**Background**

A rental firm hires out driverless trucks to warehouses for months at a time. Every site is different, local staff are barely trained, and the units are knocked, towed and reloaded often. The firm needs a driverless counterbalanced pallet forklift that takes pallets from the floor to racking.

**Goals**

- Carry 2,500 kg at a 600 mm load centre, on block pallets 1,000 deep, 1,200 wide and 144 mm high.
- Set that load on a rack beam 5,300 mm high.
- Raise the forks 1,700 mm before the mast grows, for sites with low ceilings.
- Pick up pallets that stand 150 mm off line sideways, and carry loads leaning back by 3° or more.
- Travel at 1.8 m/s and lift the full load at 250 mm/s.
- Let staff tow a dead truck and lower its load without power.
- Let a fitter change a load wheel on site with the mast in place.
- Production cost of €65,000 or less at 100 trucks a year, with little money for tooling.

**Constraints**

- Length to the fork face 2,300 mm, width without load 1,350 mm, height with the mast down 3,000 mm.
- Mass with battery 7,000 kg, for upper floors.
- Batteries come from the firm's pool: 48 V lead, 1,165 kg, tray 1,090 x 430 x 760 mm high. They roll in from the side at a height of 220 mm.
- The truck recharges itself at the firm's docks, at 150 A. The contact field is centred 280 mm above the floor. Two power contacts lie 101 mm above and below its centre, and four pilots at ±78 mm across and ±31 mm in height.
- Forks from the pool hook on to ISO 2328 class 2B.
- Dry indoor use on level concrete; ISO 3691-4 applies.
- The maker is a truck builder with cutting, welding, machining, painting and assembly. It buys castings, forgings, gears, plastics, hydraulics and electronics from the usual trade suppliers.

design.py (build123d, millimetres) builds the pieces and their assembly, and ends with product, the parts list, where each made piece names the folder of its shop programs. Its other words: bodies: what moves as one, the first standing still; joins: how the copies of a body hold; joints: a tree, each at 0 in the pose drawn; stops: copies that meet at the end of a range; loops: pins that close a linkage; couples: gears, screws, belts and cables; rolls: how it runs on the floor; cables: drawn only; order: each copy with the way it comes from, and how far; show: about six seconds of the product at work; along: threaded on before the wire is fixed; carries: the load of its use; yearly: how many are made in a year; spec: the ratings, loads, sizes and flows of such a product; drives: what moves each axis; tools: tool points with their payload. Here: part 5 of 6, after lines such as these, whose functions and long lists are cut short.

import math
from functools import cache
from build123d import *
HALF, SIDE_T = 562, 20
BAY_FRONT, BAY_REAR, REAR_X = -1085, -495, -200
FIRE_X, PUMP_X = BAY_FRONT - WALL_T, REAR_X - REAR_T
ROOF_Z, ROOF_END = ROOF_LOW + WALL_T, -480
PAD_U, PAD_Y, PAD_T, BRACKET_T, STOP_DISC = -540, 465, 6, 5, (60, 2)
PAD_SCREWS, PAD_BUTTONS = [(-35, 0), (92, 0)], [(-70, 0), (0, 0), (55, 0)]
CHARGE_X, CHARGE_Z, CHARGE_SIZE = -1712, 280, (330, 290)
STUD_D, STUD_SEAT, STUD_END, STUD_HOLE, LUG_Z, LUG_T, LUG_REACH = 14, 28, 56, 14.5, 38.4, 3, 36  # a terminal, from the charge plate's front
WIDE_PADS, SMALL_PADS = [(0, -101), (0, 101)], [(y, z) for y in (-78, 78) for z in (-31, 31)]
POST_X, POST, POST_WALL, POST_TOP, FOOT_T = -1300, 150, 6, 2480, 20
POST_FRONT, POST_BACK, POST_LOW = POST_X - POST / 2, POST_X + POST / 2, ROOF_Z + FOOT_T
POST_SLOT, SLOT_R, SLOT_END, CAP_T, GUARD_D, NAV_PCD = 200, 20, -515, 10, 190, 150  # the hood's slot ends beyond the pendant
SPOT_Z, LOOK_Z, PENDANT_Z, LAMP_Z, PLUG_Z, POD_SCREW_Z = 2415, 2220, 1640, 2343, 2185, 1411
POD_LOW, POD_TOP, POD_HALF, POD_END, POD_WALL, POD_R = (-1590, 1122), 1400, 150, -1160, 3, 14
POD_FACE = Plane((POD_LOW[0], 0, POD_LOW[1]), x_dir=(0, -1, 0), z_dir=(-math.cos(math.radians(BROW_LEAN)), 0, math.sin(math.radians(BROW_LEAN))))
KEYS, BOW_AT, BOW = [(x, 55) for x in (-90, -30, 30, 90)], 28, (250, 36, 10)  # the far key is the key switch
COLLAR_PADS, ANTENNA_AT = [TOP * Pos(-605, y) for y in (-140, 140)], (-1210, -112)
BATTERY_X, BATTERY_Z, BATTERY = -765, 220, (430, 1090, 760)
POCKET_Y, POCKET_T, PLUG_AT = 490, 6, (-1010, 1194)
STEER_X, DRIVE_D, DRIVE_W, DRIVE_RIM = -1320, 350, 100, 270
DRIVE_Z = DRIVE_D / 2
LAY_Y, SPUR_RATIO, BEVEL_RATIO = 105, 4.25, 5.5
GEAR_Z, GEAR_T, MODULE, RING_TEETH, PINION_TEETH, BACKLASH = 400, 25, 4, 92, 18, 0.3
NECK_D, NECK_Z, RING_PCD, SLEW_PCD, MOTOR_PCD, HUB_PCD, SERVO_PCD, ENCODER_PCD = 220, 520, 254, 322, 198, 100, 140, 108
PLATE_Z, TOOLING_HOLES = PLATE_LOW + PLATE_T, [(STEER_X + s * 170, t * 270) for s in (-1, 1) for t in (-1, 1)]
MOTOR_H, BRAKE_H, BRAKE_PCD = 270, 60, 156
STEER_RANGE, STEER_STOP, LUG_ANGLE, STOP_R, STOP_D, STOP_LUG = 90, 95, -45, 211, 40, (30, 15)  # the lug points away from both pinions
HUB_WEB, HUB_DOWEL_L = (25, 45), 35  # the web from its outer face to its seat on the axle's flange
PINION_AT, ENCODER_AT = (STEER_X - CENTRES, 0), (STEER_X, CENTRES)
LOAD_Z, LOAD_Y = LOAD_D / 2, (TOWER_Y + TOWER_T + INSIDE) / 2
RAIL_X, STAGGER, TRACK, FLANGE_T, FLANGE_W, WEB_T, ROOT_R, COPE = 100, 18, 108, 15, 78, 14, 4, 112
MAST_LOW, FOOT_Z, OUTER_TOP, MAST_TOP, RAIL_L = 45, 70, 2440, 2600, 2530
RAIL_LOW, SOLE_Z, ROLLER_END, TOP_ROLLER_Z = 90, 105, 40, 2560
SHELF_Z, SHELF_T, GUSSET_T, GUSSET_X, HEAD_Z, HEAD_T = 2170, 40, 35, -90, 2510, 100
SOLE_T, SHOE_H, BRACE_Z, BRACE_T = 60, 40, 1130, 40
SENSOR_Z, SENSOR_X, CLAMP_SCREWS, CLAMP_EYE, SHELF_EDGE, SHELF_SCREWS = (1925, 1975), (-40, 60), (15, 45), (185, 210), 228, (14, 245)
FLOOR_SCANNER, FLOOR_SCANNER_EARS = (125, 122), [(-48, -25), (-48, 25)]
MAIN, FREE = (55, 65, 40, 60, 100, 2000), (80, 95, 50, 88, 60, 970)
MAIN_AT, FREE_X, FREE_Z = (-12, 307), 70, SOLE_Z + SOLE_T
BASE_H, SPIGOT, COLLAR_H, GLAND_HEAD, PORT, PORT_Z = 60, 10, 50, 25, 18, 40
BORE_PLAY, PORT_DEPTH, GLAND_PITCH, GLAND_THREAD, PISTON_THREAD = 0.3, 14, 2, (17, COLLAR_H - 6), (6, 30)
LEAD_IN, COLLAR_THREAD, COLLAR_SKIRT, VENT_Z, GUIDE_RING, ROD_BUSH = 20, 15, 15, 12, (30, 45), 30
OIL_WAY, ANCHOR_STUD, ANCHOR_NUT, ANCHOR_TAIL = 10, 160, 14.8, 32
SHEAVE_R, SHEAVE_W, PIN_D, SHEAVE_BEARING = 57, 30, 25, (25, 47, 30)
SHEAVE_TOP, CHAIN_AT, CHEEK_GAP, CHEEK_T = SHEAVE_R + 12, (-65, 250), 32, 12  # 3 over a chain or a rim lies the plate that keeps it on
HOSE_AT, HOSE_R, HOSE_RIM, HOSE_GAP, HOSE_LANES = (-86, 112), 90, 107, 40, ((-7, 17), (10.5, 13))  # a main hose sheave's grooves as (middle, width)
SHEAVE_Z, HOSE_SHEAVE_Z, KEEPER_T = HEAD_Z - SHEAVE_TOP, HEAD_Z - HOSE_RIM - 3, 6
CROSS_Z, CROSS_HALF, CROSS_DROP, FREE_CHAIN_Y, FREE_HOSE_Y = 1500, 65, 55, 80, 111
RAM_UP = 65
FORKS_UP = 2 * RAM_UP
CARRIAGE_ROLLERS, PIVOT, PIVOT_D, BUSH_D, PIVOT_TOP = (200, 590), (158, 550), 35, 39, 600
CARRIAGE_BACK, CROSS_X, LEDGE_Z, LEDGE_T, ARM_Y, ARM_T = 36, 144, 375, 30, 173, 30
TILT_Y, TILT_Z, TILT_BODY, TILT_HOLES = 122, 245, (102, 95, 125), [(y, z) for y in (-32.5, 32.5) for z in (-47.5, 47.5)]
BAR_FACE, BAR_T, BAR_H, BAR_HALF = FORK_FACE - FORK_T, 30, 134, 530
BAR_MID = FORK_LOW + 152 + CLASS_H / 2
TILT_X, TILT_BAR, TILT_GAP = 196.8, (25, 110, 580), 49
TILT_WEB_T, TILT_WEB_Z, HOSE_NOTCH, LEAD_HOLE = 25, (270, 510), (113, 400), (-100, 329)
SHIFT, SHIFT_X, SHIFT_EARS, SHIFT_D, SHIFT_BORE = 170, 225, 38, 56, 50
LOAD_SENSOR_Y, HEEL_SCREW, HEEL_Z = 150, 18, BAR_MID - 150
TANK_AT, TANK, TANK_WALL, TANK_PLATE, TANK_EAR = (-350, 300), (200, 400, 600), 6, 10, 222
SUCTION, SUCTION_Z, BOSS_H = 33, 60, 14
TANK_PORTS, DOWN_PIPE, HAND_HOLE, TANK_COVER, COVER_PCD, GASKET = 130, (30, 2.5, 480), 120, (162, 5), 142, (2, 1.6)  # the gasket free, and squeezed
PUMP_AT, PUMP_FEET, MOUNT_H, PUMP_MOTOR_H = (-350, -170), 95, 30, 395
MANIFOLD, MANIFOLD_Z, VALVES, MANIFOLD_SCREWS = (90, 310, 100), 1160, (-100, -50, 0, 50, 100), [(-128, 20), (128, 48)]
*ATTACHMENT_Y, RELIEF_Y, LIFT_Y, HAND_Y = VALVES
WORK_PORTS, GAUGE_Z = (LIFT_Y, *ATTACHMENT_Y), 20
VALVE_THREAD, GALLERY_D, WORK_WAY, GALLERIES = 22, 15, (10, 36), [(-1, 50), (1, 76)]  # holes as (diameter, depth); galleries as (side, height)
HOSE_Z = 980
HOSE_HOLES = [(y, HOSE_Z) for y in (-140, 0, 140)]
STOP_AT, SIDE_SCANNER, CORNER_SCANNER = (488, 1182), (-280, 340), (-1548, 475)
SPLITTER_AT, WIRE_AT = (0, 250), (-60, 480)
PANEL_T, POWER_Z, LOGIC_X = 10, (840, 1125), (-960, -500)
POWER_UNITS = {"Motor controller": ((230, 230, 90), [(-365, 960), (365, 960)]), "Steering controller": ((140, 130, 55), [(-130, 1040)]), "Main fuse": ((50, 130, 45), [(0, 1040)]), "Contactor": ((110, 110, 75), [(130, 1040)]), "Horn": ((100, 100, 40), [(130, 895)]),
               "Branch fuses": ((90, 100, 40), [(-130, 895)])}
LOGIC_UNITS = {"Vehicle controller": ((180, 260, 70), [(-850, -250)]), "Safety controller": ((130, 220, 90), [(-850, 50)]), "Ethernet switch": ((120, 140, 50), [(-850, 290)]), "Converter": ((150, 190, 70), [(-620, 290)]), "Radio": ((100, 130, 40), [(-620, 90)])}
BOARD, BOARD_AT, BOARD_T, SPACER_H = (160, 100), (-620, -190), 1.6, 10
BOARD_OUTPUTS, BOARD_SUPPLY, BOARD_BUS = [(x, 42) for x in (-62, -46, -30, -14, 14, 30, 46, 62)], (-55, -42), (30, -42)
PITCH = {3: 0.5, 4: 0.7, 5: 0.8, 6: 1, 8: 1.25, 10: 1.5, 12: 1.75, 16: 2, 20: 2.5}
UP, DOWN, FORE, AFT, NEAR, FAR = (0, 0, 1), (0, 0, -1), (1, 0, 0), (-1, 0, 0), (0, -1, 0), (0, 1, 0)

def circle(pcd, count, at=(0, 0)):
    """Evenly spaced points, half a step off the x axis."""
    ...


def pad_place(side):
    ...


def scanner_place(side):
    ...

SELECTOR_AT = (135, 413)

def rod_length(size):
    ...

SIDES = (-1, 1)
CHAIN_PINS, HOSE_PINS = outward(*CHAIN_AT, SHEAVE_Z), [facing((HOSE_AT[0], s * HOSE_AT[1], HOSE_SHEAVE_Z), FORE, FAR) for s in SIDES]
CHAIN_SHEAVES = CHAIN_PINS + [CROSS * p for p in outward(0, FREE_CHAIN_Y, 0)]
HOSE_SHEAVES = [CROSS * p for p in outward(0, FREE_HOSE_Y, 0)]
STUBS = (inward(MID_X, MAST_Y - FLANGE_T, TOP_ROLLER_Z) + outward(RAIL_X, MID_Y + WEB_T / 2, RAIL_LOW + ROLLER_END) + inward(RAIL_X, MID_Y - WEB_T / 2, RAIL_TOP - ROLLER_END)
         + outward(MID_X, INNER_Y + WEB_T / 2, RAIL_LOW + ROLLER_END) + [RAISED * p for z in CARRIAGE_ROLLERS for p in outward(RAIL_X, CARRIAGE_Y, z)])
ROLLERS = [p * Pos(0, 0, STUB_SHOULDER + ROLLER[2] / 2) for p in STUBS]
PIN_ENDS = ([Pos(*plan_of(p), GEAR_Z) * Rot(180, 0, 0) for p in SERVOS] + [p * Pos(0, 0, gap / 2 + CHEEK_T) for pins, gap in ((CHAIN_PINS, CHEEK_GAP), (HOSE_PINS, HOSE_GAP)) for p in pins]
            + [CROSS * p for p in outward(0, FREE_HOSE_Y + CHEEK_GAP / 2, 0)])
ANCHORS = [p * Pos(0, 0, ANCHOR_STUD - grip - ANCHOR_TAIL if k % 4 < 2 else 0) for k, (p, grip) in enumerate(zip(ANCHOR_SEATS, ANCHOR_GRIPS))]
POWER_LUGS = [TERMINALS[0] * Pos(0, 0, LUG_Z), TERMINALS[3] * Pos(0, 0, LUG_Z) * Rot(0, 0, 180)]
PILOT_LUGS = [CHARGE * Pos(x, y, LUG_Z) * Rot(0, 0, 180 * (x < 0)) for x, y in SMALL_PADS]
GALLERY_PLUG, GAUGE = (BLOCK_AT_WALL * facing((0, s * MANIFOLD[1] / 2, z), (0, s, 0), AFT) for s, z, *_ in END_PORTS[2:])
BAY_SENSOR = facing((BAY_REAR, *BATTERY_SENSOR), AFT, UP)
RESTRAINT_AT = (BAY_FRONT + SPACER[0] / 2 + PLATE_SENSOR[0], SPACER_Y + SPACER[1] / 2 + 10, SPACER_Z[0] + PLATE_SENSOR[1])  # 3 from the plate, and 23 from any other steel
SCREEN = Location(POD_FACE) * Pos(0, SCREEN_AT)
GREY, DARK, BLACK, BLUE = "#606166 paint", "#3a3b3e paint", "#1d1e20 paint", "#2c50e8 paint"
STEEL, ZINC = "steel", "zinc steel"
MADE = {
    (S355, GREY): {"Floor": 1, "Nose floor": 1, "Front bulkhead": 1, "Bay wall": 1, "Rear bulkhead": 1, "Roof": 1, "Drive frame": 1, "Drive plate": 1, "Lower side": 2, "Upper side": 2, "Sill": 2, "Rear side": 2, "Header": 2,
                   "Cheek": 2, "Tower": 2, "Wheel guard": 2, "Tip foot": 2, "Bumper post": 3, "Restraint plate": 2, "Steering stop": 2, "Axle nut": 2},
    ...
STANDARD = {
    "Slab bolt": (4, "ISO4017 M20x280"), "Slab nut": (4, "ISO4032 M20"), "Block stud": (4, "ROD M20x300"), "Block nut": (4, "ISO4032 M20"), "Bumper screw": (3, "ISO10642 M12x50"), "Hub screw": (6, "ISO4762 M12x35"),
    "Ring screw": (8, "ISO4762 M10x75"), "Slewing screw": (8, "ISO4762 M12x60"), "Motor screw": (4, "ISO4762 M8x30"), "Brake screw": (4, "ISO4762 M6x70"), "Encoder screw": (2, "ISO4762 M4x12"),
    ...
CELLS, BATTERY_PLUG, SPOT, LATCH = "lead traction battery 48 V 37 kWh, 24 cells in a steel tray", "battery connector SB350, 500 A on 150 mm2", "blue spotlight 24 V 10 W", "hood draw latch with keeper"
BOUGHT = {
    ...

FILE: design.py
    "Gear pump": (1, "gear pump 16 cm3, 210 bar", "aluminium", "aluminium", 4500),
    "Roller track": (2, "battery roller track 1060 x 80 x 85", STEEL, ZINC, 14000), "Battery tray": (1, CELLS, STEEL, GREY, 175000), "Battery cells": (1, CELLS, "PP", "#141416 plastic", 990000),
    "Battery socket": (1, BATTERY_PLUG, "PC", "#2447d6 plastic", 350), "Battery plug": (1, BATTERY_PLUG, "PC", "#2447d6 plastic", 450),
    "Motor controller": (2, "AC motor controller 48 V 450 A with safe torque off", "aluminium", "black plastic", 4200), "Steering controller": (1, "steering controller 48 V 70 A with safe torque off", "aluminium", "black plastic", 1100),
    "Main fuse": (1, "slow fuse 500 A in its holder", "PBT-GF30", "black plastic", 300), "Branch fuses": (1, "fuse block 160 A, 50 A and 15 A", "PBT-GF30", "black plastic", 200),
    "Contactor": (1, "main and charging contactor 48 V 600 A, coil 24 V", "PBT-GF30", "black plastic", 2600), "Horn": (1, "horn 24 V 12 W", "ABS", "black plastic", 300),
    "Vehicle controller": (1, "vehicle controller 24 V 30 W", "aluminium", "aluminium", 2200), "Safety controller": (1, "safety controller with speed and position monitor 24 V 10 W, PL d", "PC", "yellow plastic", 900),
    "Ethernet switch": (1, "Ethernet switch 24 V 5 W", "aluminium", DARK, 500), "Converter": (1, "fused DC converter 48 V to 24 V 400 W with key input", "aluminium", "aluminium", 1900), "Radio": (1, "wireless client 24 V 5 W", "aluminium", DARK, 400),
    "Board spacer": (6, "hexagon spacer M3 x 10, male and female", "brass", "brass", 2),
    "Corner scanner": (2, "safety laser scanner 24 V 5 W, 275 degrees", "aluminium", DARK, 1150), "Side scanner": (2, "safety laser scanner 24 V 4 W, 190 degrees", "aluminium", DARK, 600),
    "Fork scanner": (1, "safety laser scanner 24 V 5 W, 190 degrees", "aluminium", "#e8c21a paint", 1100), "Load sensor": (2, "load presence sensor 24 V in its guard", STEEL, BLACK, 1500),
    "Carriage junction box": (1, "M12 sensor junction box", "PBT-GF30", "black plastic", 150), "Free lift encoder": (1, "draw-wire safety encoder 24 V, PL d, 1.5 m", "aluminium", "aluminium", 450),
    "Main lift encoder": (1, "draw-wire safety encoder 24 V, PL d, 2.5 m, with a 2 m extension wire", "aluminium", "aluminium", 900),
    "Battery sensor": (1, "inductive sensor 24 V, range 40", "PBT-GF30", "#7b7c80 plastic", 120), "Restraint sensor": (2, "flush inductive safety sensor M18 x 1, 24 V, range 8", "brass", "nickel", 70),
    "Sensor nut": (4, "panel nut M18 x 1", "brass", "nickel", 3), "Floor scanner": (1, "safety laser scanner 24 V 4 W, 275 degrees, 80 high", "aluminium", DARK, 700),
    "Contact bush": (8, "insulating bush 14.3 x 19.7 x 16", "PBT-GF30", "black plastic", 4), "Power lug": (2, "tinned copper cable lug 35 mm2, M10", "copper", "nickel", 35),
    "Pilot lug": (4, "tinned copper cable lug 2.5 mm2, M10", "copper", "nickel", 12),
    "Mast sensor": (1, "pallet camera 24 V 8 W with bracket", "aluminium", DARK, 1600), "Navigation scanner": (1, "navigation laser scanner 24 V 25 W", "aluminium", DARK, 2400),
    "Spotlight": (1, SPOT, "aluminium", BLACK, 650), "Spot lens": (1, SPOT, "PC", "#3f8cff plastic", 30), "Look-down sensor": (1, "look-down laser sensor 24 V 4 W with bracket", "aluminium", BLACK, 600),
    "Pendant": (1, "control pendant in its holster", "ABS", "#3a3b3e plastic", 500), "Side lamp": (2, "blue signal lamp 24 V 1 W", "PC", "#5560ff plastic", 40), "Blanking plug": (2, "blanking plug M22 x 1.5", "PA6", "black plastic", 8),
    "Signal lamp": (2, "three-colour signal lamp 24 V 2 W", "PC", "#bcd8f5 plastic", 60), "Reset button": (2, "reset push button 22 mm", "PC", "white plastic", 30),
    "Stop button": (4, "two-channel emergency stop button 22 mm", "PC", "#b3161c plastic", 60), "Stop box": (2, "stop button box", "PC", "#e8b61a plastic", 180),
    "Touchscreen": (1, "touchscreen 24 V 8 W", "glass", "#eef0f4 plastic", 800), "Key": (3, "push button 16 mm", STEEL, STEEL, 12), "Key switch": (1, "key switch 16 mm, 48 V 1 A, key free when off", STEEL, STEEL, 35),
    "Stop disc": (2, "backing disc 60 for an emergency stop button", "PC", "#e8b61a plastic", 3), "Antenna": (1, "stub antenna", "ABS", "black plastic", 25),
    "Key nut": (4, "panel nut M16 x 1", "brass", "nickel", 3), "Antenna nut": (1, "panel nut M10 x 1", "brass", "nickel", 2), "Grommet": (3, "rubber grommet for a 70 hole", "rubber NBR", "black rubber", 50),
    "Latch": (2, LATCH, "PA6", "white plastic", 15), "Latch keeper": (2, LATCH, "PA6", "white plastic", 10), "Reflector": (2, "self-adhesive amber reflector", "acrylic", "#c98f1c plastic", 12),
    "Pallet": (1, "block pallet 1000 x 1200", "pine", "pine", 28000), "Cartons": (1, "wrapped cartons", "card", "#cfcfd4 plastic", 120000),
}


def male(d, z0, z1, pitch=None):
    return {"male": True, "d": d, "pitch": pitch or PITCH[d], "from": [0, 0, z0], "to": [0, 0, z1]}


def female(d, points, z0, z1, pitch=None):
    return [{"male": False, "d": d, "pitch": pitch or PITCH[d], "from": [x, y, z0], "to": [x, y, z1]} for x, y in points]


AXIS = [(0, 0)]
SHAFT_END = female(10, AXIS, GEAR_Z - PLATE_Z + 0.5, GEAR_Z - PLATE_Z + 20.5)
THREADS = {
    "Gearbox case": female(10, circle(RING_PCD, 8), GEAR_Z, GEAR_Z - 20) + female(8, circle(MOTOR_PCD, 4), NECK_Z, NECK_Z - 20), "Gearbox axle": female(12, circle(HUB_PCD, 6), HUB_WEB[1], 61.9),
    "Slewing outer ring": female(12, circle(SLEW_PCD, 8), 50, 24), "Drive stator": female(6, circle(BRAKE_PCD, 4), MOTOR_H, MOTOR_H - 14), "Brake body": female(4, [(0, -36), (0, 36)], BRAKE_H, BRAKE_H - 11),
    "Steering shaft": SHAFT_END, "Encoder shaft": SHAFT_END, "Suction elbow": [male(SUCTION, 0, -12, 2)], "Tank boss": female(SUCTION, AXIS, BOSS_H, 0, 2), "Breather": [male(27, 0, -10, 1.5)],
    **{name: [male(PORT, 0, -12, 1.5)] for name in ("Elbow", "Burst valve", "Pressure transducer")}, **{f"{kind} valve": [male(VALVE_THREAD, 0, -12, 1.5)] for kind in ("Hand", "Relief", "Lift", "Attachment")},
    **{f"{kind} anchor": [male(16, 0, -stud)] for kind, stud in (("Chain", ANCHOR_STUD), ("Sole", SOLE_T + ANCHOR_TAIL), ("Ledge", LEDGE_T + ANCHOR_TAIL))},
    "Drain plug": [male(PORT, 0, -TANK_PLATE, 1.5)], "Restraint sensor": [male(18, 0, -70, 1)], "Sensor nut": female(18, AXIS, 0, -3, 1), "Contact stud": [male(10, STUD_SEAT + 3, STUD_END)],
    "Rubber mount": [male(10, 0, -16), *female(10, AXIS, MOUNT_H, MOUNT_H - 13)], "Board spacer": [male(3, 0, -6), *female(3, AXIS, SPACER_H, SPACER_H - 7)],
    "Pump motor": female(10, [(-68, 0), (68, 0)], PUMP_MOTOR_H, PUMP_MOTOR_H - 20), "Oil filter": female(8, [(0, -25), (0, 25)], 0, -18),
    "Shift rod": [{"male": False, "d": 12, "pitch": 1.75, "from": [0, s * BAR_HALF, 0], "to": [0, s * (BAR_HALF - 24), 0]} for s in SIDES],
    "Gallery plug": [male(PORT, 0, -10, 1.5)], "Vent elbow": [male(5, 0, -5)], "Key": [male(16, 0, -10, 1)], "Key switch": [male(16, 0, -10, 1)], "Key nut": female(16, AXIS, 0, -3, 1), "Antenna": [male(10, 0, -10, 1)], "Antenna nut": female(10, AXIS, 0, -3, 1),
    "Stop box": [{"male": False, "d": 22, "pitch": 1.5, "from": [37, 0, 33], "to": [-3, 0, 33]}],
    **{name: [male(22, 0, -depth, 1.5)] for name, depth in (("Side lamp", 25), ("Blanking plug", 8), ("Signal lamp", 35), ("Reset button", 35), ("Stop button", 35))},
}
for kind, size in (("Main", MAIN), ("Free", FREE)):
    THREADS |= {f"{kind} collar": female(size[3], AXIS, COLLAR_H, COLLAR_THREAD, GLAND_PITCH), f"{kind} gland": [male(size[3], *GLAND_THREAD, GLAND_PITCH)], f"{kind} piston": [male(20, *(size[4] + z for z in PISTON_THREAD))], f"{kind} rod": female(20, AXIS, 0, 36) + female(12, AXIS, rod_length(size), rod_length(size) - 28)}

COUNT = {name: n for names in MADE.values() for name, n in names.items()} | {name: row[0] for name, row in (STANDARD | BOUGHT).items()}
pieces = {name: {"folder": name.lower().replace(" ", "_"), "material": material, "finish": finish} for (material, finish), names in MADE.items() for name in names}
pieces |= {name: {"bought": size} for name, (_, size) in STANDARD.items()}
pieces |= {name: dict(zip(("bought", "material", "finish", "grams"), row[1:])) for name, row in BOUGHT.items()}
for name in ("Hood tab", "Lid tab"):
    pieces[name]["folder"] = "cover_tab"
for name, threads in THREADS.items():
    pieces[name]["threads"] = threads
for name in ("Main guide ring", "Free guide ring"):
    pieces[name]["flexible"] = True
for name in ("Pallet", "Cartons"):
    pieces[name]["prop"] = True


def copies(text):
    """'Sill, Roller stub 3 4' names every sill and two of the stubs."""
    found = []
    for words in map(str.split, text.split(",")):
        name = " ".join(w for w in words if not w.isdigit())
        found += [f"{name}-{n}" for n in [w for w in words if w.isdigit()] or range(1, COUNT[name] + 1)]
    return found


def joined(how, *pairs):
    """Each pair 'A / B' joins the copies of A to those of B in turn; the shorter list goes round again."""
    found = []
    for pair in pairs:
        a, b = map(copies, pair.split("/"))
        found += [[a[k % len(a)], b[k % len(b)], how] for k in range(max(len(a), len(b)))]
    return found


def stubs(numbers):
    return copies(", ".join(f"{name} {numbers}" for name in ("Roller stub", "Mast roller inner", "Pad shim", "Thrust pad")))


SHEAVES = [f"{where} {side} sheave" for where in ("main chain", "free chain", "main hose", "free hose") for side in ("near", "far")]
ROLLER_BODIES = [(f"{side} {where} roller", on) for where, on in (("outer top", "chassis"), ("middle foot", "middle mast"), ("middle top", "middle mast"), ("inner foot", "inner mast"),
                                                                  ("lower carriage", "carriage"), ("upper carriage", "carriage")) for side in ("near", "far")]
bodies = {
    "chassis": ["Floor-1"],
    "steering": copies("Gearbox case, Ring gear, Stop lug, Lug screw, Slewing inner ring, Ring screw, Drive stator, Motor screw, Brake body, Brake screw, Motor encoder, Encoder screw"),
    "drive wheel": copies("Gearbox axle, Drive hub, Drive tyre, Drive tyre band, Hub screw, Hub dowel"),
    "layshaft": copies("Gearbox layshaft"),
    "drive rotor": copies("Drive rotor, Gearbox input, Brake disc"),
    "steering pinion": copies("Steering shaft, Steering pinion, End washer 1, End screw 1"),
    "encoder pinion": copies("Encoder shaft, Encoder pinion, End washer 2, End screw 2"),
    "near wheel": copies("Load hub 1, Load tyre 1, Load tyre band 1, Wheel bearing outer 1 2"),
    "far wheel": copies("Load hub 2, Load tyre 2, Load tyre band 2, Wheel bearing outer 3 4"),
    "middle mast": copies("Near middle rail, Far middle rail, Middle tie, Middle head, Head gusset, Sheave cheek, Hose cheek, Sheave pin, Hose pin, Sheave bearing inner 1 2, End washer 3 4 5 6, End screw 3 4 5 6, "
                          "Main piston, Main seal, Main guide ring, Main rod, Rod screw") + stubs("3 4 5 6"),
    "inner mast": copies("Near inner rail, Far inner rail, Inner sole, Inner shoe, Inner brace, Inner tie, Inner head, Carriage stop, Carriage stop screw, Chain anchor 3 4, Sole anchor, Anchor nut 3 4 5 6 11 12 13 14, "
                         "Anchor top nut 3 4, Hose clamp, Clamp screw, "
                         "Free base, Free barrel, Free collar, Free gland, Free bush, Free wiper, Sole screw, Burst valve 3, Free lift encoder, Ear screw 5 6") + stubs("7 8"),
    "ram": copies("Free piston, Free seal, Free guide ring, Free rod, Crosshead screw, Chain keeper, Crosshead, Crosshead axle, Sheave bearing inner 3 4, End washer 7 8, End screw 7 8"),
    "carriage": copies("Carriage plate, Carriage web, Carriage ledge, Thrust plate, Tilt barrel, Tilt screw, Pivot shaft, Pivot set screw, "
                       "Ledge anchor, Anchor nut 7 8 15 16, Carriage junction box, Selector valve, Ear screw 1 2 3 4") + stubs("9 10 11 12"),
    "tilt frame": copies("Tilt arm, Tilt web, Tilt bar, Pivot bush, Tilt coupling, Coupling screw, Slide strip, Slide pad, Shift barrel, Shift screw"),
    "fork frame": copies("Upper bar, Lower bar, Hook bar, Hook screw, Backrest side, Backrest, Bar screw, Bar dowel, Shift rod, Shift rod screw, Fork, Fork lock screw, Fork scanner, Load sensor, Heel screw, Pallet, Cartons"),
    "near tilt rod": ["Tilt rod-1"],
    "far tilt rod": ["Tilt rod-2"],
    **{name: copies(f"Chain sheave {n}, Sheave bearing outer {n}") for n, name in enumerate(SHEAVES[:4], 1)},
    **{name: [copy] for name, copy in zip(SHEAVES[4:], copies("Main hose sheave, Hose sheave"))},
    **{name: [copy] for (name, _), copy in zip(ROLLER_BODIES, copies("Mast roller"))},
}

# Welds are MAG: fillets in the corners, bevelled butts where plates lie in one plane. One seam is named for each piece, which is welded to all that it meets
joins = joined(
    "weld", "Nose floor, Front bulkhead, Bay wall, Rear bulkhead / Floor", "Roof, Drive frame / Front bulkhead", "Lower side / Nose floor", "Lower side, Upper side / Front bulkhead", "Upper side / Drive frame", "Sill / Floor",
    "Rear side / Bay wall", "Rear side, Header, Tower / Rear bulkhead", "Header / Roof", "Wheel guard / Tower", "Wheel guard / Cheek", "Cheek / Rear side", "Tip foot, Bumper post / Nose floor",
    "Axle nut / Tower", "Battery spacer, Front guide / Front bulkhead", "Battery guide / Bay wall", "Restraint guide / Sill", "Pocket wall / Roof", "Hood bracket / Upper side 1 1 2 2", "Lid tab / Header",
    "Filter shelf / Rear bulkhead", "Return pipe / Tank lid",
    "Nose tab, Hood tab / Lower nose", "Post / Post foot", "Post cap / Post", "Scanner guard / Post cap", "Tank shell / Tank base", "Tank lid, Tank boss / Tank shell",
    "Outer rail / Mast foot", "Roller plate, Rail strap, Anchor gusset, Anchor shelf / Outer rail", "Middle hoop / Outer rail", "Top hoop / Roller plate", "Anchor shelf / Anchor gusset",
    *(f"{name} / Rail strap" for name in ("Middle hoop", "Top hoop", "Roller plate")), "Head gusset / Middle head",
    *(f"{name} / Near middle rail, Far middle rail" for name in ("Middle head", "Head gusset", "Middle tie", "Roller stub 3 4 5 6")), "Sheave cheek, Hose cheek / Middle head",
    *(f"{name} / Near inner rail, Far inner rail" for name in ("Inner sole", "Inner shoe", "Inner brace", "Inner tie 1", "Inner tie 2", "Inner head", "Roller stub 7 8")), "Main base, Main collar / Main barrel", "Free base, Free collar / Free barrel",
    "Carriage web / Carriage plate", "Carriage ledge, Thrust plate / Carriage plate", "Carriage ledge / Carriage web", "Thrust plate / Carriage ledge", "Roller stub 9 10 11 12 / Carriage plate",
    "Tilt bar 1 / Tilt arm", "Tilt bar 2 / Tilt arm", "Tilt web / Tilt arm", "Tilt web / Tilt bar", "Backrest / Backrest side",
) + joined(
    "press", "Drive tyre band / Drive hub", "Load tyre band / Load hub", "Wheel bearing outer / Load hub 1 1 2 2", "Mast roller inner / Roller stub", "Sheave bearing outer / Chain sheave", "Sheave bearing inner 3 4 / Crosshead axle",
    "Battery plug / Battery socket", "Pivot bush / Tilt arm", "Main wiper / Main gland", "Free wiper / Free gland",
    "Thrust pad / Mast roller inner", "Main bush / Main gland", "Free bush / Free gland", "Hub dowel / Drive hub", "Bar dowel 1 2 3 4 / Lower bar", "Bar dowel 5 6 7 8 / Upper bar",
) + joined(
    "solder", "Contact stud / Wide contact 1 1 2 2, Small contact",  # silver braze, by torch
) + joined(
    "glue", "Screw pad 1 2 / Nose hood", "Screw pad 3 4 5 6 / Top hood", "Reflector / Lower nose", "Slide strip / Tilt bar 1 2 1", "Slide pad / Tilt bar 1 1 2 2",
) + joined("rests", "Battery tray / Roller track", "Restraint plate / Sill", "Cartons / Pallet")


def joint(name, kind, on, moves, at, axis, span=None):
    return {"name": name, "type": kind, "on": on, "moves": moves, "at": list(at), "axis": list(axis)} | ({"range": span} if span else {})


joints = [
    joint("steer", "hinge", "chassis", "steering", (STEER_X, 0, GEAR_Z + 50), UP, [-STEER_RANGE, STEER_RANGE]),
    joint("drive", "hinge", "steering", "drive wheel", (STEER_X, 75, DRIVE_Z), FAR),
    joint("layshaft", "hinge", "steering", "layshaft", (STEER_X, LAY_Y, 310), UP),
    joint("drive rotor", "hinge", "steering", "drive rotor", (STEER_X, 0, NECK_Z), UP),
    joint("steering pinion", "hinge", "chassis", "steering pinion", (*PINION_AT, PLATE_Z), UP),
    joint("encoder pinion", "hinge", "chassis", "encoder pinion", (*ENCODER_AT, PLATE_Z), UP),
    joint("near wheel", "hinge", "chassis", "near wheel", (0, -LOAD_Y, LOAD_Z), FAR),
    joint("far wheel", "hinge", "chassis", "far wheel", (0, LOAD_Y, LOAD_Z), FAR),
    joint("main lift", "slide", "chassis", "middle mast", (RAIL_X, 0, RAIL_LOW), UP, [0, MAIN[5]]),
    joint("inner lift", "slide", "middle mast", "inner mast", (RAIL_X, 0, RAIL_LOW), UP, [0, MAIN[5]]),
    joint("free lift", "slide", "inner mast", "ram", (FREE_X, 0, CROSS_Z), UP, [-RAM_UP, FREE[5] - RAM_UP]),
    joint("carriage lift", "slide", "inner mast", "carriage", (RAIL_X, 0, BAR_MID), UP, [-FORKS_UP, 2 * FREE[5] - FORKS_UP]),
    joint("tilt", "hinge", "carriage", "tilt frame", (PIVOT[0], 0, PIVOT[1] + FORKS_UP), NEAR, [-1, 4]),
    joint("side shift", "slide", "tilt frame", "fork frame", (SHIFT_X, 0, BAR_MID + FORKS_UP), FAR, [-SHIFT, SHIFT]),
    *[joint(f"{side} tilt rod", "slide", "carriage", f"{side} tilt rod", (TILT_X - 50, s * TILT_Y, TILT_Z + FORKS_UP), FORE, [-6, 24]) for s, side in zip(SIDES, ("near", "far"))],
    *[joint(name, "hinge", "middle mast" if "main" in name else "ram", name, place.position, axis)
      for name, place, axis in zip(SHEAVES, CHAIN_SHEAVES + HOSE_PINS + HOSE_SHEAVES, [FAR] * 4 + [AFT, FORE, FAR, FAR])],
    *[joint(name, "hinge", on, name, place.position, FAR) for (name, on), place in zip(ROLLER_BODIES, ROLLERS)],
]

couples = [
    {"follows": "layshaft", "drive": "drive", "ratio": BEVEL_RATIO, "between": ["Gearbox layshaft-1", "Gearbox axle-1"], "unit": True},
    {"follows": "drive rotor", "drive": "layshaft", "ratio": -SPUR_RATIO, "between": ["Gearbox input-1", "Gearbox layshaft-1"], "unit": True},
    *[{"follows": name.lower(), "drive": "steer", "ratio": -RING_TEETH / PINION_TEETH, "between": [f"{name}-1", "Ring gear-1"]} for name in ("Steering pinion", "Encoder pinion")],
    {"follows": "inner lift", "drive": "main lift", "ratio": 1, "cable": True},
    {"follows": "carriage lift", "drive": "free lift", "ratio": 2, "cable": True},
]


def lead(d, finish, *route):
    """A cable, hose or chain along straight runs with round corners. A name in the route says which body carries the points after it; a point's fourth number is its radius."""
    body, points = "chassis", []
    for item in route:
        if isinstance(item, str):
            body = item
        else:
            points.append((body, Vector(item[:3]), item[3] if len(item) > 3 else 3.2 * d))
    ways = [(b[1] - a[1]).normalized() for a, b in zip(points, points[1:])]
    through = [(*points[0][:2], ways[0])]
    for (body, point, radius), a, b in zip(points[1:], ways, ways[1:]):
        reach = radius * math.tan(math.radians(a.get_angle(b)) / 2)
        through += [(body, p, way) for p, way in ((point - a * reach, a), (point + b * reach, b)) if reach > 0.5 and (p - through[-1][1]).dot(way) > 1]
    through.append((*points[-1][:2], ways[-1]))
    return {"d": d, "finish": finish, "through": [[body, [round(v, 1) for v in p], [round(v, 3) for v in way]] for body, p, way in through]}


def over(y, sheave, start, carrier, end):
    """A leaf chain from one anchor (body, copy), over a sheave at (x, z), and down to the other."""
    back, front, top = sheave[0] - SHEAVE_R, sheave[0] + SHEAVE_R, sheave[1] + SHEAVE_R
    return lead(18, CHAIN, start[0], (back, y, ANCHORS[start[1]].position.Z + 45), carrier, (back, y, top, SHEAVE_R), (front, y, top, SHEAVE_R), end[0], (front, y, ANCHORS[end[1]].position.Z + 45))


def link(d, finish, start, end, out):
    """From the face of one unit on the power panel, out to x = out, and back to another."""
    return lead(d, finish, start, (out, *start[1:]), (out, *end[1:]), end)


def socket(unit, u, v=0):
    """A socket on top of a unit on the logic panel."""
    size, ((x, y),) = LOGIC_UNITS[unit]
    return x + u, y + v, ROOF_Z + PANEL_T + size[2]


def terminal(unit, u, v=0, copy=0):
    """A terminal on the face of a unit on the power panel."""
    size, places = POWER_UNITS[unit]
    return FIRE_X - PANEL_T - size[2], places[copy][0] + u, places[copy][1] + v


def board_plug(at):
    return BOARD_AT[0] + at[0], BOARD_AT[1] + at[1], ROOF_Z + PANEL_T + SPACER_H + BOARD_T


def signal(start, *route, d=6, finish=None):
    """Rises from a socket to the loom under the hood, and leaves it above the route's first point."""
    return lead(d, finish or WIRE, start, (*start[:2], LOOM_Z), (*route[0][:2], LOOM_Z), *route)


def spot(place, *point):
    return tuple((place * Pos(*point)).position)


def to_panel(start, end, side, d=6):
    return signal(start, (-1240, side, end[2]), (-1240, *end[1:]), end, d=d)


def up_post(start, side, u, end):
    """Under the post's foot and up its inside."""
    x, y = POST_X + u, side * 22
    last = [] if end[2] > POST_TOP else [(x, y, end[2] - 60), (x, 0 if abs(end[1]) < 30 else y, end[2])]
    return signal(start, (-1170, side * 125, 1115), (x, y, 1115), *last, end)


def up_mast(side, lane, d, start, low, end):
    """Up the mast's back, through a shelf clamp, over a groove of the main hose sheave, and down through the inner section's clamp to the height low[0], where it turns."""
    x, r = HOSE_AT[0] + HOSE_LANES[lane][0], HOSE_R + d / 2
    fixed, moving, top = side * (HOSE_AT[1] + r), side * (HOSE_AT[1] - r), HOSE_SHEAVE_Z + r
    return [*start, (x, fixed, SHELF_Z - 130, 600), "middle mast", (x, fixed, top, r), (x, moving, top, r), "inner mast", (x, moving, *low), *end]


def to_carriage(lane):
    """Over a crosshead sheave, and down to the carriage."""
    top = CROSS_Z + RAM_UP + SHEAVE_R
    return ["ram", (FREE_X - SHEAVE_R, lane, top, SHEAVE_R), (FREE_X + SHEAVE_R, lane, top, SHEAVE_R), "carriage", (FREE_X + SHEAVE_R, lane, SELECTOR_TOP)]


def to_tilt_frame(x, y, z):
    """From a unit on the carriage's back, under the pivot shaft at the height z, and down into a notch of the tilt web."""
    side = math.copysign(SELECTOR_AT[0], y)
    return ["carriage", (x, side, SELECTOR_TOP), (x, side, z, 32), (NOTCH_RUN, y, z, 32), "tilt frame"]


def steered(offset, y, height, *rise):
    """Over the steering axis at the given height, down beside it, and on with the drive unit."""
    return [(STEER_X + offset, y, height), "steering", *((STEER_X + x, y, z) for x, z in rise)]


CHAIN, HOSE, RED, BLACK_LEAD, WIRE, MOTOR_LEAD = "blackened steel", "black rubber", "red rubber", "black rubber", "grey rubber", "#d9661a rubber"
LOOM_Z, SELECTOR_TOP, CELL_TOP, PLUG_Y = 1282, SELECTOR_AT[1] + FORKS_UP + 18, BATTERY_Z + BATTERY[2] - 22, -POCKET_Y - POCKET_T - 18
BACK_RUN, PORTS_X, WORK_Z = -157, PUMP_X - MANIFOLD[0] / 2 - 28, MANIFOLD_Z - 21
FEED_AT, FEED_Z, MAIN_PORT_X = (HOSE_AT[0] + HOSE_LANES[0][0], HOSE_R + 8 - HOSE_AT[1]), FREE_Z + PORT_Z, MAIN_AT[0] - MAIN[1] / 2 - 21
PRESSURE_Z, RETURN_Z = (MANIFOLD_Z + z for _, z in GALLERIES)
SHIFT_Z, TILT_TOP_Z = BAR_MID + FORKS_UP, TILT_Z + FORKS_UP + TILT_BODY[2] / 2
NOTCH_RUN, PIPE_Z, HEEL_LEAD_Z, END_ELBOW = TILT_X - TILT_WEB_T / 2, SHIFT_Z + 39, LEAD_HOLE[1] + FORKS_UP, MANIFOLD[1] / 2 + 21
LOOP_X, LOOP_Z, BRAKE_TOP = STEER_X - 130, 1075, NECK_Z + MOTOR_H + BRAKE_H
VEHICLE, SAFETY, ETHERNET, DRIVES = "Vehicle controller", "Safety controller", "Ethernet switch", "Motor controller"

chains = [
    *[over(y, (CHAIN_AT[0], SHEAVE_Z), ("chassis", 0), "middle mast", ("inner mast", 2)) for y in (-CHAIN_AT[1], CHAIN_AT[1])],
    *[over(y, (FREE_X, CROSS_Z + RAM_UP), ("inner mast", 4), "ram", ("carriage", 6)) for y in (-FREE_CHAIN_Y, FREE_CHAIN_Y)],
]

# Oil runs from the tank through pump and filter to the manifold. The lift valve feeds the three lift cylinders through the lowering valve, and the free-lift one, with the larger area,
# moves first. The two attachment valves feed the selector valve, which passes their oil to the tilt cylinders or to the side shift. The last manifold hose returns it to the tank.
# The rated load needs 112 bar in free lift and 136 on the main stage. At full side shift speed the DN6 hoses take 20 bar, which leaves 23 kN for slides that carry 140
hoses = [
    lead(34, HOSE, (-350, 57.5, 233), (-350, 57.5, 630), (-350, -100, 630)),
    lead(18, HOSE, (*PUMP_AT, 710), (*PUMP_AT, 860), (-440, -300, 1015), (-440, -425, 1015)),
    lead(18, HOSE, (-400, -425, 1015), (-400, -320, 1015), (-400, -END_ELBOW, PRESSURE_Z), (PORTS_X, -END_ELBOW, PRESSURE_Z)),
    lead(18, HOSE, (PORTS_X, END_ELBOW, RETURN_Z), (-442, END_ELBOW, RETURN_Z), (-442, TANK_AT[1] + TANK_PORTS, 776), (-378, TANK_AT[1] + TANK_PORTS, 776)),
    lead(18, HOSE, (PORTS_X, LIFT_Y, WORK_Z), (-380, LIFT_Y, WORK_Z), (-380, 15, HOSE_Z), (-160, 15, HOSE_Z), (-160, 15, 285)),
    *[lead(14, HOSE, (-165, s * 42, 250), (-165, s * 200, 250, 75), (MAIN_PORT_X, s * MAIN_AT[1], 250, 75), (MAIN_PORT_X, s * MAIN_AT[1], 138)) for s in SIDES],
    # The free lift's hose ends in the inner section's clamp, on a steel tube
    lead(16, HOSE, *up_mast(-1, 0, 16, [(-150, -42, 228), (-150, -300, 228, HOSE_R + 8), (-140, -265, 1500, 600)], [SOLE_Z + CLAMP_EYE[0]], [])),
    lead(15, ZINC, "inner mast", (*FEED_AT, SOLE_Z + CLAMP_EYE[0]), (*FEED_AT, FEED_Z, 45), (FEED_AT[0], -110, FEED_Z, 45), (1.5, -110, FEED_Z, 45), (1.5, -28, FEED_Z)),
    *[lead(12, HOSE, *up_mast(1, lane, 12, [(PORTS_X, port, WORK_Z), (14 * lane - 354, port, WORK_Z), (14 * lane - 354, y, HOSE_Z), (BACK_RUN, y, HOSE_Z), (BACK_RUN, y, 1450, 600)], (228, 40),
                              [(FREE_X - SHEAVE_R, FREE_HOSE_Y + u, 228, 40), *to_carriage(FREE_HOSE_Y + u)]))
      for lane, (port, u) in enumerate(zip(ATTACHMENT_Y, (6.2, -6.2))) for y in [HOSE_HOLES[2][0] + u]],
    *[lead(6, HOSE, "carriage", (105, y, SELECTOR_TOP - 36), (105, y, TILT_TOP_Z)) for y in (130, 140)],
    *[lead(6, HOSE, "carriage", *((148, s * (TILT_Y - TILT_BODY[1] / 2), TILT_Z + FORKS_UP + z) for s in SIDES)) for z in (-20, 20)],
    *[lead(12, HOSE, *to_tilt_frame(x, y, z), (NOTCH_RUN, y, PIPE_Z + 35)) for x, y, z in ((105, 135, 654), (119, 121, 636))],
    *[lead(8, ZINC, "tilt frame", (NOTCH_RUN, y, PIPE_Z + 35), (NOTCH_RUN, y, PIPE_Z, 24), (x, y, PIPE_Z, 24), (x, end, PIPE_Z), (SHIFT_X + 8, end * 1.1, SHIFT_Z + 27)) for y, x, end in ((121, 234, -220), (135, 243, 220))],
]

# Supply
#   48 V, 775 Ah battery: 150 mm2 leads, plug, 500 A fuse and 600 A contactor; from there 95 mm2 to each motor controller (450 A peak), and by a 50 A fuse to the steering controller.
#   The pump draws 370 A at its rating. The controllers share a battery current limit of 500 A: steering first, then traction, and the pump takes what is left.
#   Each phase has its own lead: 95 mm2 to the pump motor, 50 mm2 to the traction motor.
#   48 V charging, 150 A: the wide nose contacts, 35 mm2, through a 160 A fuse and the charging contactor; the small contacts are its pilots.
#   24 V, 16 A: the converter, by a 15 A fuse from behind the main one, to the controllers, the switch, the radio and the driver board; the board's valve rail runs through the safety controller's relay.
#   The key switch in the pod closes the converter's key input: with the key out the 24 V are off, the contactor is open and the brake is on.
#   5 V and 3.3 V are made on that board. No pole is joined to the chassis. The cables are laced to the panels and to each other; ties and plugs are left out
# Drivers and inputs
#   Traction motor, its brake and encoder: motor controller 1. Pump motor: motor controller 2. Steering motor and encoder: steering controller.
#   Both encoders have a second lead to the safety controller, which limits the speed and picks the scanners' fields by speed, direction, steering angle and lift height.
#   The brake's 100 N m are 13.4 kN at the tyre, 16% of the laden weight. Laden and forks first the drive wheel is light, so the truck keeps to 1 m/s and stops in 0.9 m.
#   The lift valve's two coils, two attachment valves, selector valve, horn, spotlight, side lamps: the driver board's eight outputs, each with a 2 A fuse and its current measured.
#   Stop buttons, reset buttons, six safety scanners, battery and restraint sensors: safety controller, which drops the contactor, the torque, the valves and the brake.
#   Forks first, the floor scanner guards the way under the carried load; with the pallet on the floor the truck creeps at 0.3 m/s (ISO 3691-4).
#   Draw-wire encoders and pressure transducer: safety controller, which stops the lift above 110% of the rated load and passes the readings on.
#   Pressure switch, signal lamps, pendant, screen and keys; load, tilt and shift sensors by the junction box: vehicle controller.
#   The carriage's one cable ends at the safety controller, with the fork scanner and the free lift's encoder; its other cores are looped on to the vehicle controller.
#   Navigation scanner, look-down sensor, pallet camera, radio: Ethernet switch.
power = [
    *[lead(22, finish, (BATTERY_X + u, -483, CELL_TOP), (BATTERY_X + u, -483, 1000), (bend, -502, 1065), (bend, -507, z), (PLUG_AT[0] + 120, PLUG_Y, z)) for finish, u, bend, z in ((BLACK_LEAD, -43, -740, 1176), (RED, 43, -700, 1212))],
    lead(22, RED, (PLUG_AT[0] - 60, PLUG_Y, 1212), (-1260, PLUG_Y, 1212), (-1260, -250, 1065), (-1260, 0, 1065), terminal("Main fuse", 0, 25)),
    lead(22, BLACK_LEAD, (PLUG_AT[0] - 60, PLUG_Y, 1176), (-1290, PLUG_Y, 1176), (-1290, -450, 1030), terminal(DRIVES, -85, 70)),
    link(22, RED, terminal("Main fuse", -10, -25), terminal("Contactor", 5, -22), -1265),
    link(18, RED, terminal("Contactor", 35, 15), terminal(DRIVES, -75, 70, 1), -1268),
    link(18, RED, terminal("Contactor", 35, -20), terminal(DRIVES, 75, 10), -1288),
    link(18, BLACK_LEAD, terminal(DRIVES, 75, -35), terminal(DRIVES, -75, -35, 1), -1266),
    link(8, RED, terminal(DRIVES, 95, -10), terminal("Branch fuses", -28, -15), -1238),
    link(8, RED, terminal("Branch fuses", -28, 15), terminal("Steering controller", -25, -25), -1205),
    link(6, RED, terminal("Main fuse", 12, -5), terminal("Branch fuses", 28, 15), -1190),
    link(8, BLACK_LEAD, terminal(DRIVES, 90, 45), terminal("Steering controller", -50, -25), -1235),
    # The traction leads hang in a free loop toward the nose and come down beside the steering axis, so steering twists them and keeps them off the panel's links
    *[lead(14, MOTOR_LEAD, start, (LOOP_X + u, *start[1:]), (LOOP_X + u, -u, LOOP_Z), *steered(-16, -u, LOOP_Z, (-16, 902), (-120, 902), (-120, NECK_Z + 255)))
      for u in (-16, 0, 16) for start in [terminal(DRIVES, u - 40, -50)]],
    *[lead(18, MOTOR_LEAD, start, (-1310 - u, *start[1:]), (-1310 - u, 462, 1195 + u), (u - 382, 462, 1195 + u), (u - 382, 462, 880 - u), (-382, u - 42, 880 - u), (-382, u - 42, 515))
      for u in (-20, 0, 20) for start in [terminal(DRIVES, 40 + u, 40, 1)]],
    lead(12, MOTOR_LEAD, terminal("Steering controller", 40, -25), (PINION_AT[0], -80, 1015), (PINION_AT[0], -80, 800), (PINION_AT[0], -50, 770)),  # from the side, clear of the hand crank
    *[lead(12, finish, spot(lug, LUG_REACH, 0, 7), spot(lug, LUG_REACH + 42, 0, 7), *past, (-1668, s * 40, 560), *round_motor, end)
      for finish, s, lug, past, round_motor, end in ((BLACK_LEAD, -1, POWER_LUGS[0], [(-1645, -25, CHARGE_Z + 50)], [(-1610, -110, 800), (-1400, -325, 860), (-1300, -325, 950)], terminal(DRIVES, 40, -10)),
                                                     (RED, 1, POWER_LUGS[1], [], [(-1615, 20, 860), (-1560, -190, 870), (-1280, -190, 910), (-1200, -130, 910)], terminal("Branch fuses", 0, 15)))],
    link(12, RED, terminal("Branch fuses", 0, -15), terminal("Contactor", -30, 20), -1240),
    *[signal(socket("Converter", u, 40), (-1240, 200 + u, end[2] + 60), (-1240, *end[1:]), end, finish=finish) for finish, u, end in ((RED, -10, terminal("Branch fuses", 28, -15)), (BLACK_LEAD, 10, terminal(DRIVES, -95, 30, 1)))],
    *[signal(socket("Converter", u, -50), end) for u, end in ((-50, socket(VEHICLE, 60, 80)), (-25, socket(SAFETY, 45, 70)), (0, socket(ETHERNET, 40, 30)), (25, socket("Radio", 20, 30)))],
    signal(socket(SAFETY, 45, 0), board_plug(BOARD_SUPPLY), d=8),
    *[signal(socket("Converter", 50, 4 * u), (-1410, 100 + u, LOOM_Z - 20), *(spot(Location(POD_FACE), KEYS[0][0] + 6 - u, KEYS[0][1] + v, w) for v, w in ((60, -45), (28, -14), (0, -11))), d=3, finish=RED) for u in (4, 8)],
]

signals = [
    *[signal(socket(VEHICLE, 60, v), end) for v, end in ((-80, board_plug(BOARD_BUS)), (40, socket(SAFETY, 45, -70)), (60, socket(ETHERNET, 40, -30)))],
    signal(socket(ETHERNET, 40), socket("Radio", -20, 30)),
    signal(socket("Radio", 0, -30), (-1212, -86, 1378), (*ANTENNA_AT, 1378), (*ANTENNA_AT, POD_TOP - 10), d=3),
    # Drives
    to_panel(socket(VEHICLE, -60, -80), terminal(DRIVES, 0, 80), -325),
    link(6, WIRE, terminal(DRIVES, 60, 80), terminal("Steering controller", -15, 30), -1228),
    link(6, WIRE, terminal("Steering controller", 15, 30), terminal(DRIVES, -40, 80, 1), -1228),
    *[to_panel(socket(SAFETY, -45, v), end, side) for v, end, side in ((-70, terminal(DRIVES, 25, 80), -300), (-50, terminal("Steering controller", 45, 30), -170), (50, terminal("Contactor", 10, 25), 185), (70, terminal(DRIVES, 0, 80, 1), 325))],
    *[lead(6, WIRE, start, (LOOP_X - 35 + y, *start[1:]), (LOOP_X - 35 + y, -y, LOOP_Z + 18), *steered(2, -y, LOOP_Z + 18, *rise))
      for y, start, rise in ((0, terminal(DRIVES, -70, -70), [(2, 945), (2, BRAKE_TOP + 38)]), (8, terminal(DRIVES, -62, -70), [(2, 900), (50, 900), (50, BRAKE_TOP)]))],
    signal(socket(SAFETY, -20, 35), (-1240, 110, 1125), (LOOP_X, 110, LOOP_Z + 18), (LOOP_X, 8, LOOP_Z + 18), *steered(2, 8, LOOP_Z + 18, (2, 945), (2, BRAKE_TOP + 38))),

    signal(socket(SAFETY, -20, 50), (-1240, 240, 1100), (ENCODER_AT[0], ENCODER_AT[1] + 15, 1000), (ENCODER_AT[0], ENCODER_AT[1] + 15, PLATE_Z + 95)),
    lead(6, WIRE, terminal("Steering controller", 15, -25), (-1215, -115, 1015), (-1215, -60, 960), (-1215, ENCODER_AT[1], 960), (*ENCODER_AT, 960), (*ENCODER_AT, PLATE_Z + 95)),
    *[lead(4, WIRE, spot(lug, LUG_REACH, 0, 3), spot(lug, LUG_REACH + 18 - z / 7, 0, 3), (-1668, 1.6 * y - z / 7 * y / abs(y), 560), (-1580, 1.8 * y + z / 5, 920), (-1300, *end[1:]), end)
      for k, ((y, z), lug) in enumerate(zip(SMALL_PADS, PILOT_LUGS)) for end in [terminal("Contactor", 10 * k - 15, 2)]],
    # Driver board
    *[lead(5, WIRE, board_plug(at), (*board_plug(at)[:2], z), (-335, y, z), (PUMP_X - MANIFOLD[0] / 2 - 21, y, z)) for at, y, z in zip(BOARD_OUTPUTS[4:], (LIFT_Y, *WORK_PORTS), (1350, 1300, 1300, 1300))],
    to_panel(board_plug(BOARD_OUTPUTS[0]), terminal("Horn", 0), 205),
    up_post(board_plug(BOARD_OUTPUTS[1]), -1, -25, (POST_FRONT, 0, SPOT_Z)),
    up_post(board_plug(BOARD_OUTPUTS[2]), -1, 0, (POST_X, 25 - POST / 2, LAMP_Z)),
    lead(4, WIRE, (POST_X, 25 - POST / 2, LAMP_Z + 6), (POST_X, POST / 2 - 25, LAMP_Z + 6)),
    signal(board_plug(BOARD_OUTPUTS[3]), socket(VEHICLE, 30, 80), d=5),
    # Post, screen and hood
    up_post(socket(ETHERNET, -40, -30), 1, 0, (POST_X, 10, POST_TOP + CAP_T)),
    up_post(socket(ETHERNET, -40, 0), 1, -25, (POST_FRONT, 0, LOOK_Z)),
    up_post(socket(VEHICLE, -60, 80), 1, 25, (POST_BACK, 0, PENDANT_Z)),
    lead(6, WIRE, socket(VEHICLE, -60, 50), (-910, -200, 1270), (-1420, -110, 1270), (-1420, 0, 1270), (-1504, 0, 1270)),
    *[lead(3, WIRE, spot(SCREEN, 0.8 * x, -85, -12), spot(SCREEN, 0.8 * x, -100, -17), spot(Location(POD_FACE), x, y + 12, -17), spot(Location(POD_FACE), x, y, -10)) for x, y in KEYS[1:]],
    *[lead(5, WIRE, start, (*start[:2], LOOM_Z), (-1060, s * 420, LOOM_Z - 30), (*end[:2], LOOM_Z - 30), end)
      for s in SIDES for start, at, up in zip((socket(VEHICLE, -30, s * 30), socket(SAFETY, -20, s * 70), socket(SAFETY, 0, s * 70)), PAD_BUTTONS, (0, 0, STOP_DISC[1])) for end in [spot(pad_place(s), *at, PAD_T + up - 35)]],
    # Safety devices round the body
    *[signal(socket(SAFETY, -45, s * 20), (-1240, s * 215, 1140), (-1330, s * 300, 1120), (-1500, s * 460, 940), (-1545, s * 480, 560), spot(scanner_place(s), 0, 0, 90)) for s in SIDES],
    *[signal(socket(SAFETY, 20, s * 40), (SIDE_SCANNER[0], s * 532, SIDE_SCANNER[1]), (SIDE_SCANNER[0], s * HALF, SIDE_SCANNER[1])) for s in SIDES],
    *[signal(socket(SAFETY, 20, s * 70), (-255, s * STOP_AT[0], STOP_AT[1]), (REAR_X + 30, s * STOP_AT[0], STOP_AT[1])) for s in SIDES],
    signal(socket(SAFETY, 20, -15), (-455, -515, 1100), (-513, -515, 1100), spot(BAY_SENSOR, 27, 0, 18)),
    *[signal(socket(SAFETY, 35, s * 25), (-465, s * 440, 1115), (x, s * 440, 1115), (x, s * 440, z), (x, s * (y - 70), z)) for s in SIDES for x, y, z in [RESTRAINT_AT]],
    signal(socket(SAFETY, 35, 50), (-465, 140, HOSE_Z - 18), (-185, 140, HOSE_Z - 18), (-185, FLOOR_SCANNER[1], FOOT_Z + 3.1), (FLOOR_SCANNER[0] - 56, FLOOR_SCANNER[1], FOOT_Z + 3.1)),
    signal(socket(SAFETY, 0, 0), (spot(GAUGE, 0, 0, 100)[0] - 60, *spot(GAUGE, 0, 0, 100)[1:]), spot(GAUGE, 0, 0, 100), spot(GAUGE, 0, 0, 70)),
    # Mast and carriage
    signal(socket(VEHICLE, 30, 10), (-465, -15, HOSE_Z), (-175, -15, HOSE_Z), (-175, -15, SPLITTER_AT[1] + 35)),
    signal(socket(SAFETY, 0, -35), (-465, -125, HOSE_Z - 15), (-170, -125, HOSE_Z - 15), (-170, WIRE_AT[0], 700), (-170, WIRE_AT[0], WIRE_AT[1] + 50)),
    signal(socket(ETHERNET, 10, -30), (-465, -155, HOSE_Z), (-120, -155, HOSE_Z), (-90, -300, 1100), (-90, -300, 1790), (-20, -380, 1835), (RAIL_X + SENSOR_X[0], -380, 1835)),
    lead(7, WIRE, *up_mast(-1, 1, 7, [socket(SAFETY, -20, -35), (*socket(SAFETY, -20, -35)[:2], LOOM_Z), (-465, -140, LOOM_Z), (-465, -140, HOSE_Z + 15), (BACK_RUN, -140, HOSE_Z + 15), (BACK_RUN, -140, 1450, 600)], [260],
                           [(13, -FREE_HOSE_Y, 260), (13, -FREE_HOSE_Y, 1175), (-15, -FREE_HOSE_Y, 1205), (-15, -35, 1205)])),
    lead(7, WIRE, "inner mast", (-15, -35, 1228), (-15, -FREE_HOSE_Y, 1228), (FREE_X - SHEAVE_R, -FREE_HOSE_Y, 1290), *to_carriage(-FREE_HOSE_Y)),
    # The lead to the heel sensors lies in a rolling loop under the side-shift cylinder
    lead(5, WIRE, "carriage", (105, -128, SELECTOR_TOP - 36), (105, -128, HEEL_LEAD_Z), (145, LEAD_HOLE[0], HEEL_LEAD_Z), "tilt frame", (214, LEAD_HOLE[0], HEEL_LEAD_Z), (214, 20, HEEL_LEAD_Z),
         "fork frame", (248, 20, HEEL_LEAD_Z), (248, -130, HEEL_LEAD_Z), (275, -LOAD_SENSOR_Y, SHIFT_Z - 60),
         (275, -LOAD_SENSOR_Y, HEEL_Z + FORKS_UP - 60)),
    *[lead(5, WIRE, "fork frame", (250, s * 39, 262), (250, s * (LOAD_SENSOR_Y - 35), 262)) for s in SIDES],
    lead(5, WIRE, *to_tilt_frame(110, -128, 640), (NOTCH_RUN, -128, PIPE_Z), (212, -128, PIPE_Z), (SHIFT_X, -128, SHIFT_Z + SHIFT_D / 2)),
    lead(5, WIRE, "carriage", (105, -SELECTOR_AT[0], SELECTOR_TOP - 36), (105, -SELECTOR_AT[0], TILT_TOP_Z)),
    lead(5, WIRE, "carriage", *((x, s * 155, z) for s in SIDES for x, z in [(120, SELECTOR_TOP), (120, 624), (153, 624)][::-s])),
    # Draw wires
    lead(1.5, STEEL, (-135, WIRE_AT[0], WIRE_AT[1] + 50), "middle mast", (-135, WIRE_AT[0], HEAD_Z)),
    lead(1.5, STEEL, "inner mast", (-12, 0, BRACE_Z + BRACE_T + 70), "ram", (FREE_X - 30, 0, CROSS_Z + RAM_UP - CROSS_DROP + 30)),
]
cables = chains + hoses + power + signals


def put(text, way=UP, travel=1500, **more):
    """One step for each copy."""
    return [{"put": [name], "from": list(way), "travel": travel, **more} for name in (["@" + text[1:]] if text[0] == "@" else copies(text))]


def together(text, way=UP, travel=1500):
    """One step for copies that don't touch, or for the parts of a bought unit."""
    return [{"put": copies(text), "from": list(way), "travel": travel}]


def sides(text, travel=400, out=1):
    """Near and far copies in turn, each from its own side, or from the middle if out is -1."""
    return [{"put": [name], "from": [0, out * SIDES[k % 2], 0], "travel": travel} for k, name in enumerate(copies(text))]


def along(text, places, travel=300):
    """Each copy along the z axis of its place."""
    return [{"put": [name], "from": list(Plane(place).z_dir), "travel": travel} for name, place in zip(copies(text), places)]


def moved(text, *path):
    return [{"put": ["@" + text[1:]] if text[0] == "@" else copies(text), "path": [list(move) for move in path]}]


def group(name, *steps):
    return [{"group": name, "steps": sum(steps, [])}]


def pin_end(n, travel=60):
    return along(f"End washer {n}, End screw {n}", [PIN_ENDS[n - 1]] * 2, travel)


def anchor_nuts(*numbers):
    return sum((together("Anchor nut " + " ".join(str(n + step) for n in numbers), DOWN, 60) for step in (0, 8)), [])


def anchors(*numbers, travel=200):
    """Each with its top nut run on beforehand."""
    return sum((group(f"anchor {n}", put(f"Chain anchor {n}"), put(f"Anchor top nut {n}", DOWN, 180)) + put(f"@anchor {n}", UP, travel) for n in numbers), [])


def rollers(*numbers):
    """Each on its stub, with shims and thrust pad in its bore."""
    return sum((together(f"Mast roller inner {n}, Mast roller {n}", way, 60) + put(f"Pad shim {n}, Thrust pad {n}", way, 60) for n in numbers for way in [Plane(STUBS[n - 1]).z_dir]), [])


def load_wheel(n):
    out, back, a, b = (0, SIDES[n - 1], 0), (0, -SIDES[n - 1], 0), 2 * n - 1, 2 * n
    return (group(f"wheel {n}", put(f"Load hub {n}"), together(f"Load tyre {n}, Load tyre band {n}", out, 200), together(f"Wheel bearing inner {a}, Wheel bearing outer {a}", back, 100), put(f"Bearing spacer {n}", out, 200),
                  together(f"Wheel bearing inner {b}, Wheel bearing outer {b}", out, 100), put(f"Wheel spacer {a}", back, 50), put(f"Wheel spacer {b}", out, 50))
            + put(f"@wheel {n}", DOWN, 400) + put(f"Load axle {n}", out, 300))


def cylinder(kind, n):
    strip = [{"put": [f"{kind} guide ring-{n}"], "in_place": "wound"}]
    return (group(f"{kind} rod {n}", put(f"{kind} piston {n}"), put(f"{kind} seal {n}", DOWN, 40), strip, put(f"{kind} rod {n}", UP, 100))
            + group(f"{kind} gland {n}", put(f"{kind} gland {n}"), put(f"{kind} bush {n}", DOWN, 60), put(f"{kind} wiper {n}", UP, 60))
            + group(f"{kind} cylinder {n}", put(f"{kind} base {n}"), put(f"{kind} barrel {n}", UP, 100), put(f"{kind} collar {n}", UP, 100), put(f"@{kind} rod {n}", UP, 2400), put(f"@{kind} gland {n}", UP, 400)))


def bearing_sheave(n):
    return group(f"sheave {n}", put(f"Chain sheave {n}"), together(f"Sheave bearing inner {n}, Sheave bearing outer {n}", FAR, 60))


def contact(name, studs):
    return group(name, put(name), together(f"Contact stud {studs}", FORE, 50))


CHASSIS = (put("Floor") + put("Nose floor", AFT, 300) + put("Front bulkhead, Bay wall") + put("Rear bulkhead", FORE, 300) + put("Drive frame", AFT, 300) + put("Tip foot, Bumper post", DOWN, 200)
           + put("Front guide, Battery spacer, Battery guide, Filter shelf, Roof, Pocket wall") + put("Tower", FORE, 300) + put("Wheel guard", FORE, 300) + sides("Axle nut", 100, -1)
           + sides("Lower side, Upper side, Sill, Rear side, Header, Cheek, Restraint guide")
           + put("Hood bracket, Lid tab", UP, 400)
           + group("drive plate", put("Drive plate"), put("Steering stop", DOWN, 100), together("Steering stop screw", UP, 100)) + put("@drive plate", AFT, 700) + together("Drive plate screw", UP, 900))

POWER_PANEL = (group("power", put("Power panel"), put("Motor controller, Steering controller, Main fuse, Branch fuses, Contactor, Horn", AFT, 150), together("Power unit screw", AFT, 150)) + moved("@power", (-30, 0, 0), (0, 0, 25), (-700, 0, 0))
               + together("Power panel screw", AFT, 700))

DRIVE_UNIT = (group("drive wheel", put("Drive hub"), together("Drive tyre, Drive tyre band", NEAR, 200), together("Hub dowel", FAR, 100))
              + group("ring", put("Ring gear"), put("Stop lug", DOWN, 60), together("Lug screw", DOWN, 60))
              + group("drive unit", together("Gearbox case, Gearbox input, Gearbox layshaft, Gearbox axle"), put("@drive wheel", NEAR, 300), together("Hub screw", NEAR, 300), put("@ring", UP, 200),
                      together("Slewing inner ring, Slewing outer ring", UP, 200), together("Ring screw", UP, 200))
              + put("@drive unit", DOWN, 600) + together("Slewing screw") + POWER_PANEL
              + group("steering", together("Steering motor, Steering shaft"), put("Steering pinion", DOWN, 60), pin_end(1)) + put("@steering")
              + group("steering encoder", together("Steering encoder, Encoder shaft"), put("Encoder pinion", DOWN, 60), pin_end(2)) + put("@steering encoder") + together("Servo screw")
              + together("Drive stator, Drive rotor") + together("Motor screw") + together("Brake body, Brake disc") + together("Brake screw") + put("Motor encoder") + together("Encoder screw"))

PUMP_BAY = (group("tank lid", put("Tank lid"), put("Return pipe", DOWN, 100))
            + group("tank", put("Tank base"), put("Tank shell", UP, 100), put("@tank lid", UP, 600), put("Tank boss, Suction elbow", NEAR, 200), put("Drain plug", DOWN, 60),
                    put("Tank gasket, Tank cover, Breather, Elbow 6", UP, 100), together("Tank cover screw", UP, 100))
            + put("@tank") + together("Tank screw") + together("Rubber mount") + put("Pump motor")
            + together("Mount screw") + put("Gear pump") + together("Pump screw") + put("Oil filter", NEAR, 300) + together("Filter screw")
            + group("manifold", put("Manifold"), together("Hand valve, Relief valve, Lift valve, Attachment valve", UP, 100), together("Elbow 1 2 3", DOWN, 60),
                    put("Gallery plug", NEAR, 60), sides("Elbow 4 5", 60), put("Pressure transducer", FAR, 100)) + put("@manifold") + together("Manifold screw", AFT, 150)
            + put("Grommet, Lowering valve, Main lift encoder", FORE, 500) + together("Ear screw 7 8 9 10", FORE, 500) + put("Stop box", FORE, 500) + together("Stop box screw", FORE, 500) + sides("Stop button 3 4", 100))

ELECTRICS = (group("logic", put("Logic panel"), put("Vehicle controller, Safety controller, Ethernet switch, Converter, Radio", UP, 150), together("Logic unit screw", UP, 150), together("Board spacer", UP, 150),
                   put("Driver board", UP, 150), together("Board screw", UP, 150)) + put("@logic") + together("Logic panel screw"))

INNER = (cylinder("Free", 1)
         + group("inner", put("Near inner rail"), put("Inner sole, Inner brace, Inner tie, Inner head", AFT, 300), put("Far inner rail", FORE, 300), sides("Inner shoe", 100, -1), sides("Roller stub 7 8", 100), rollers(7, 8),
                 moved("@Free cylinder 1", (0, 0, 1020), (300, 0, 0)), put("Sole screw", DOWN, 100), put("Burst valve 3", AFT, 150), moved("Free lift encoder", (-150, 0, 0)), together("Ear screw 5 6", UP, 100),
                 put("Sole anchor", UP, 120), anchors(3, 4), anchor_nuts(3, 4, 5, 6), put("Hose clamp", AFT, 100), together("Clamp screw", AFT, 100)))

MIDDLE = (bearing_sheave(1) + bearing_sheave(2)
          + group("middle", put("Near middle rail"), put("Middle head", AFT, 300), put("Far middle rail", FORE, 300), put("Head gusset", AFT, 100), put("Middle tie", FORE, 100),
                  put("Sheave cheek, Hose cheek", DOWN, 150), sides("Roller stub 3 4", 100), sides("Roller stub 5 6", 100, -1),
                  rollers(3, 4, 5, 6), put("@sheave 1", AFT, 250), put("@sheave 2", AFT, 250), sides("Sheave pin", 62, -1), pin_end(3, 100), pin_end(4, 100),
                  put("Main hose sheave", DOWN, 250), put("Hose pin", AFT, 100), pin_end(5), pin_end(6), put("@inner", DOWN, 2600)))
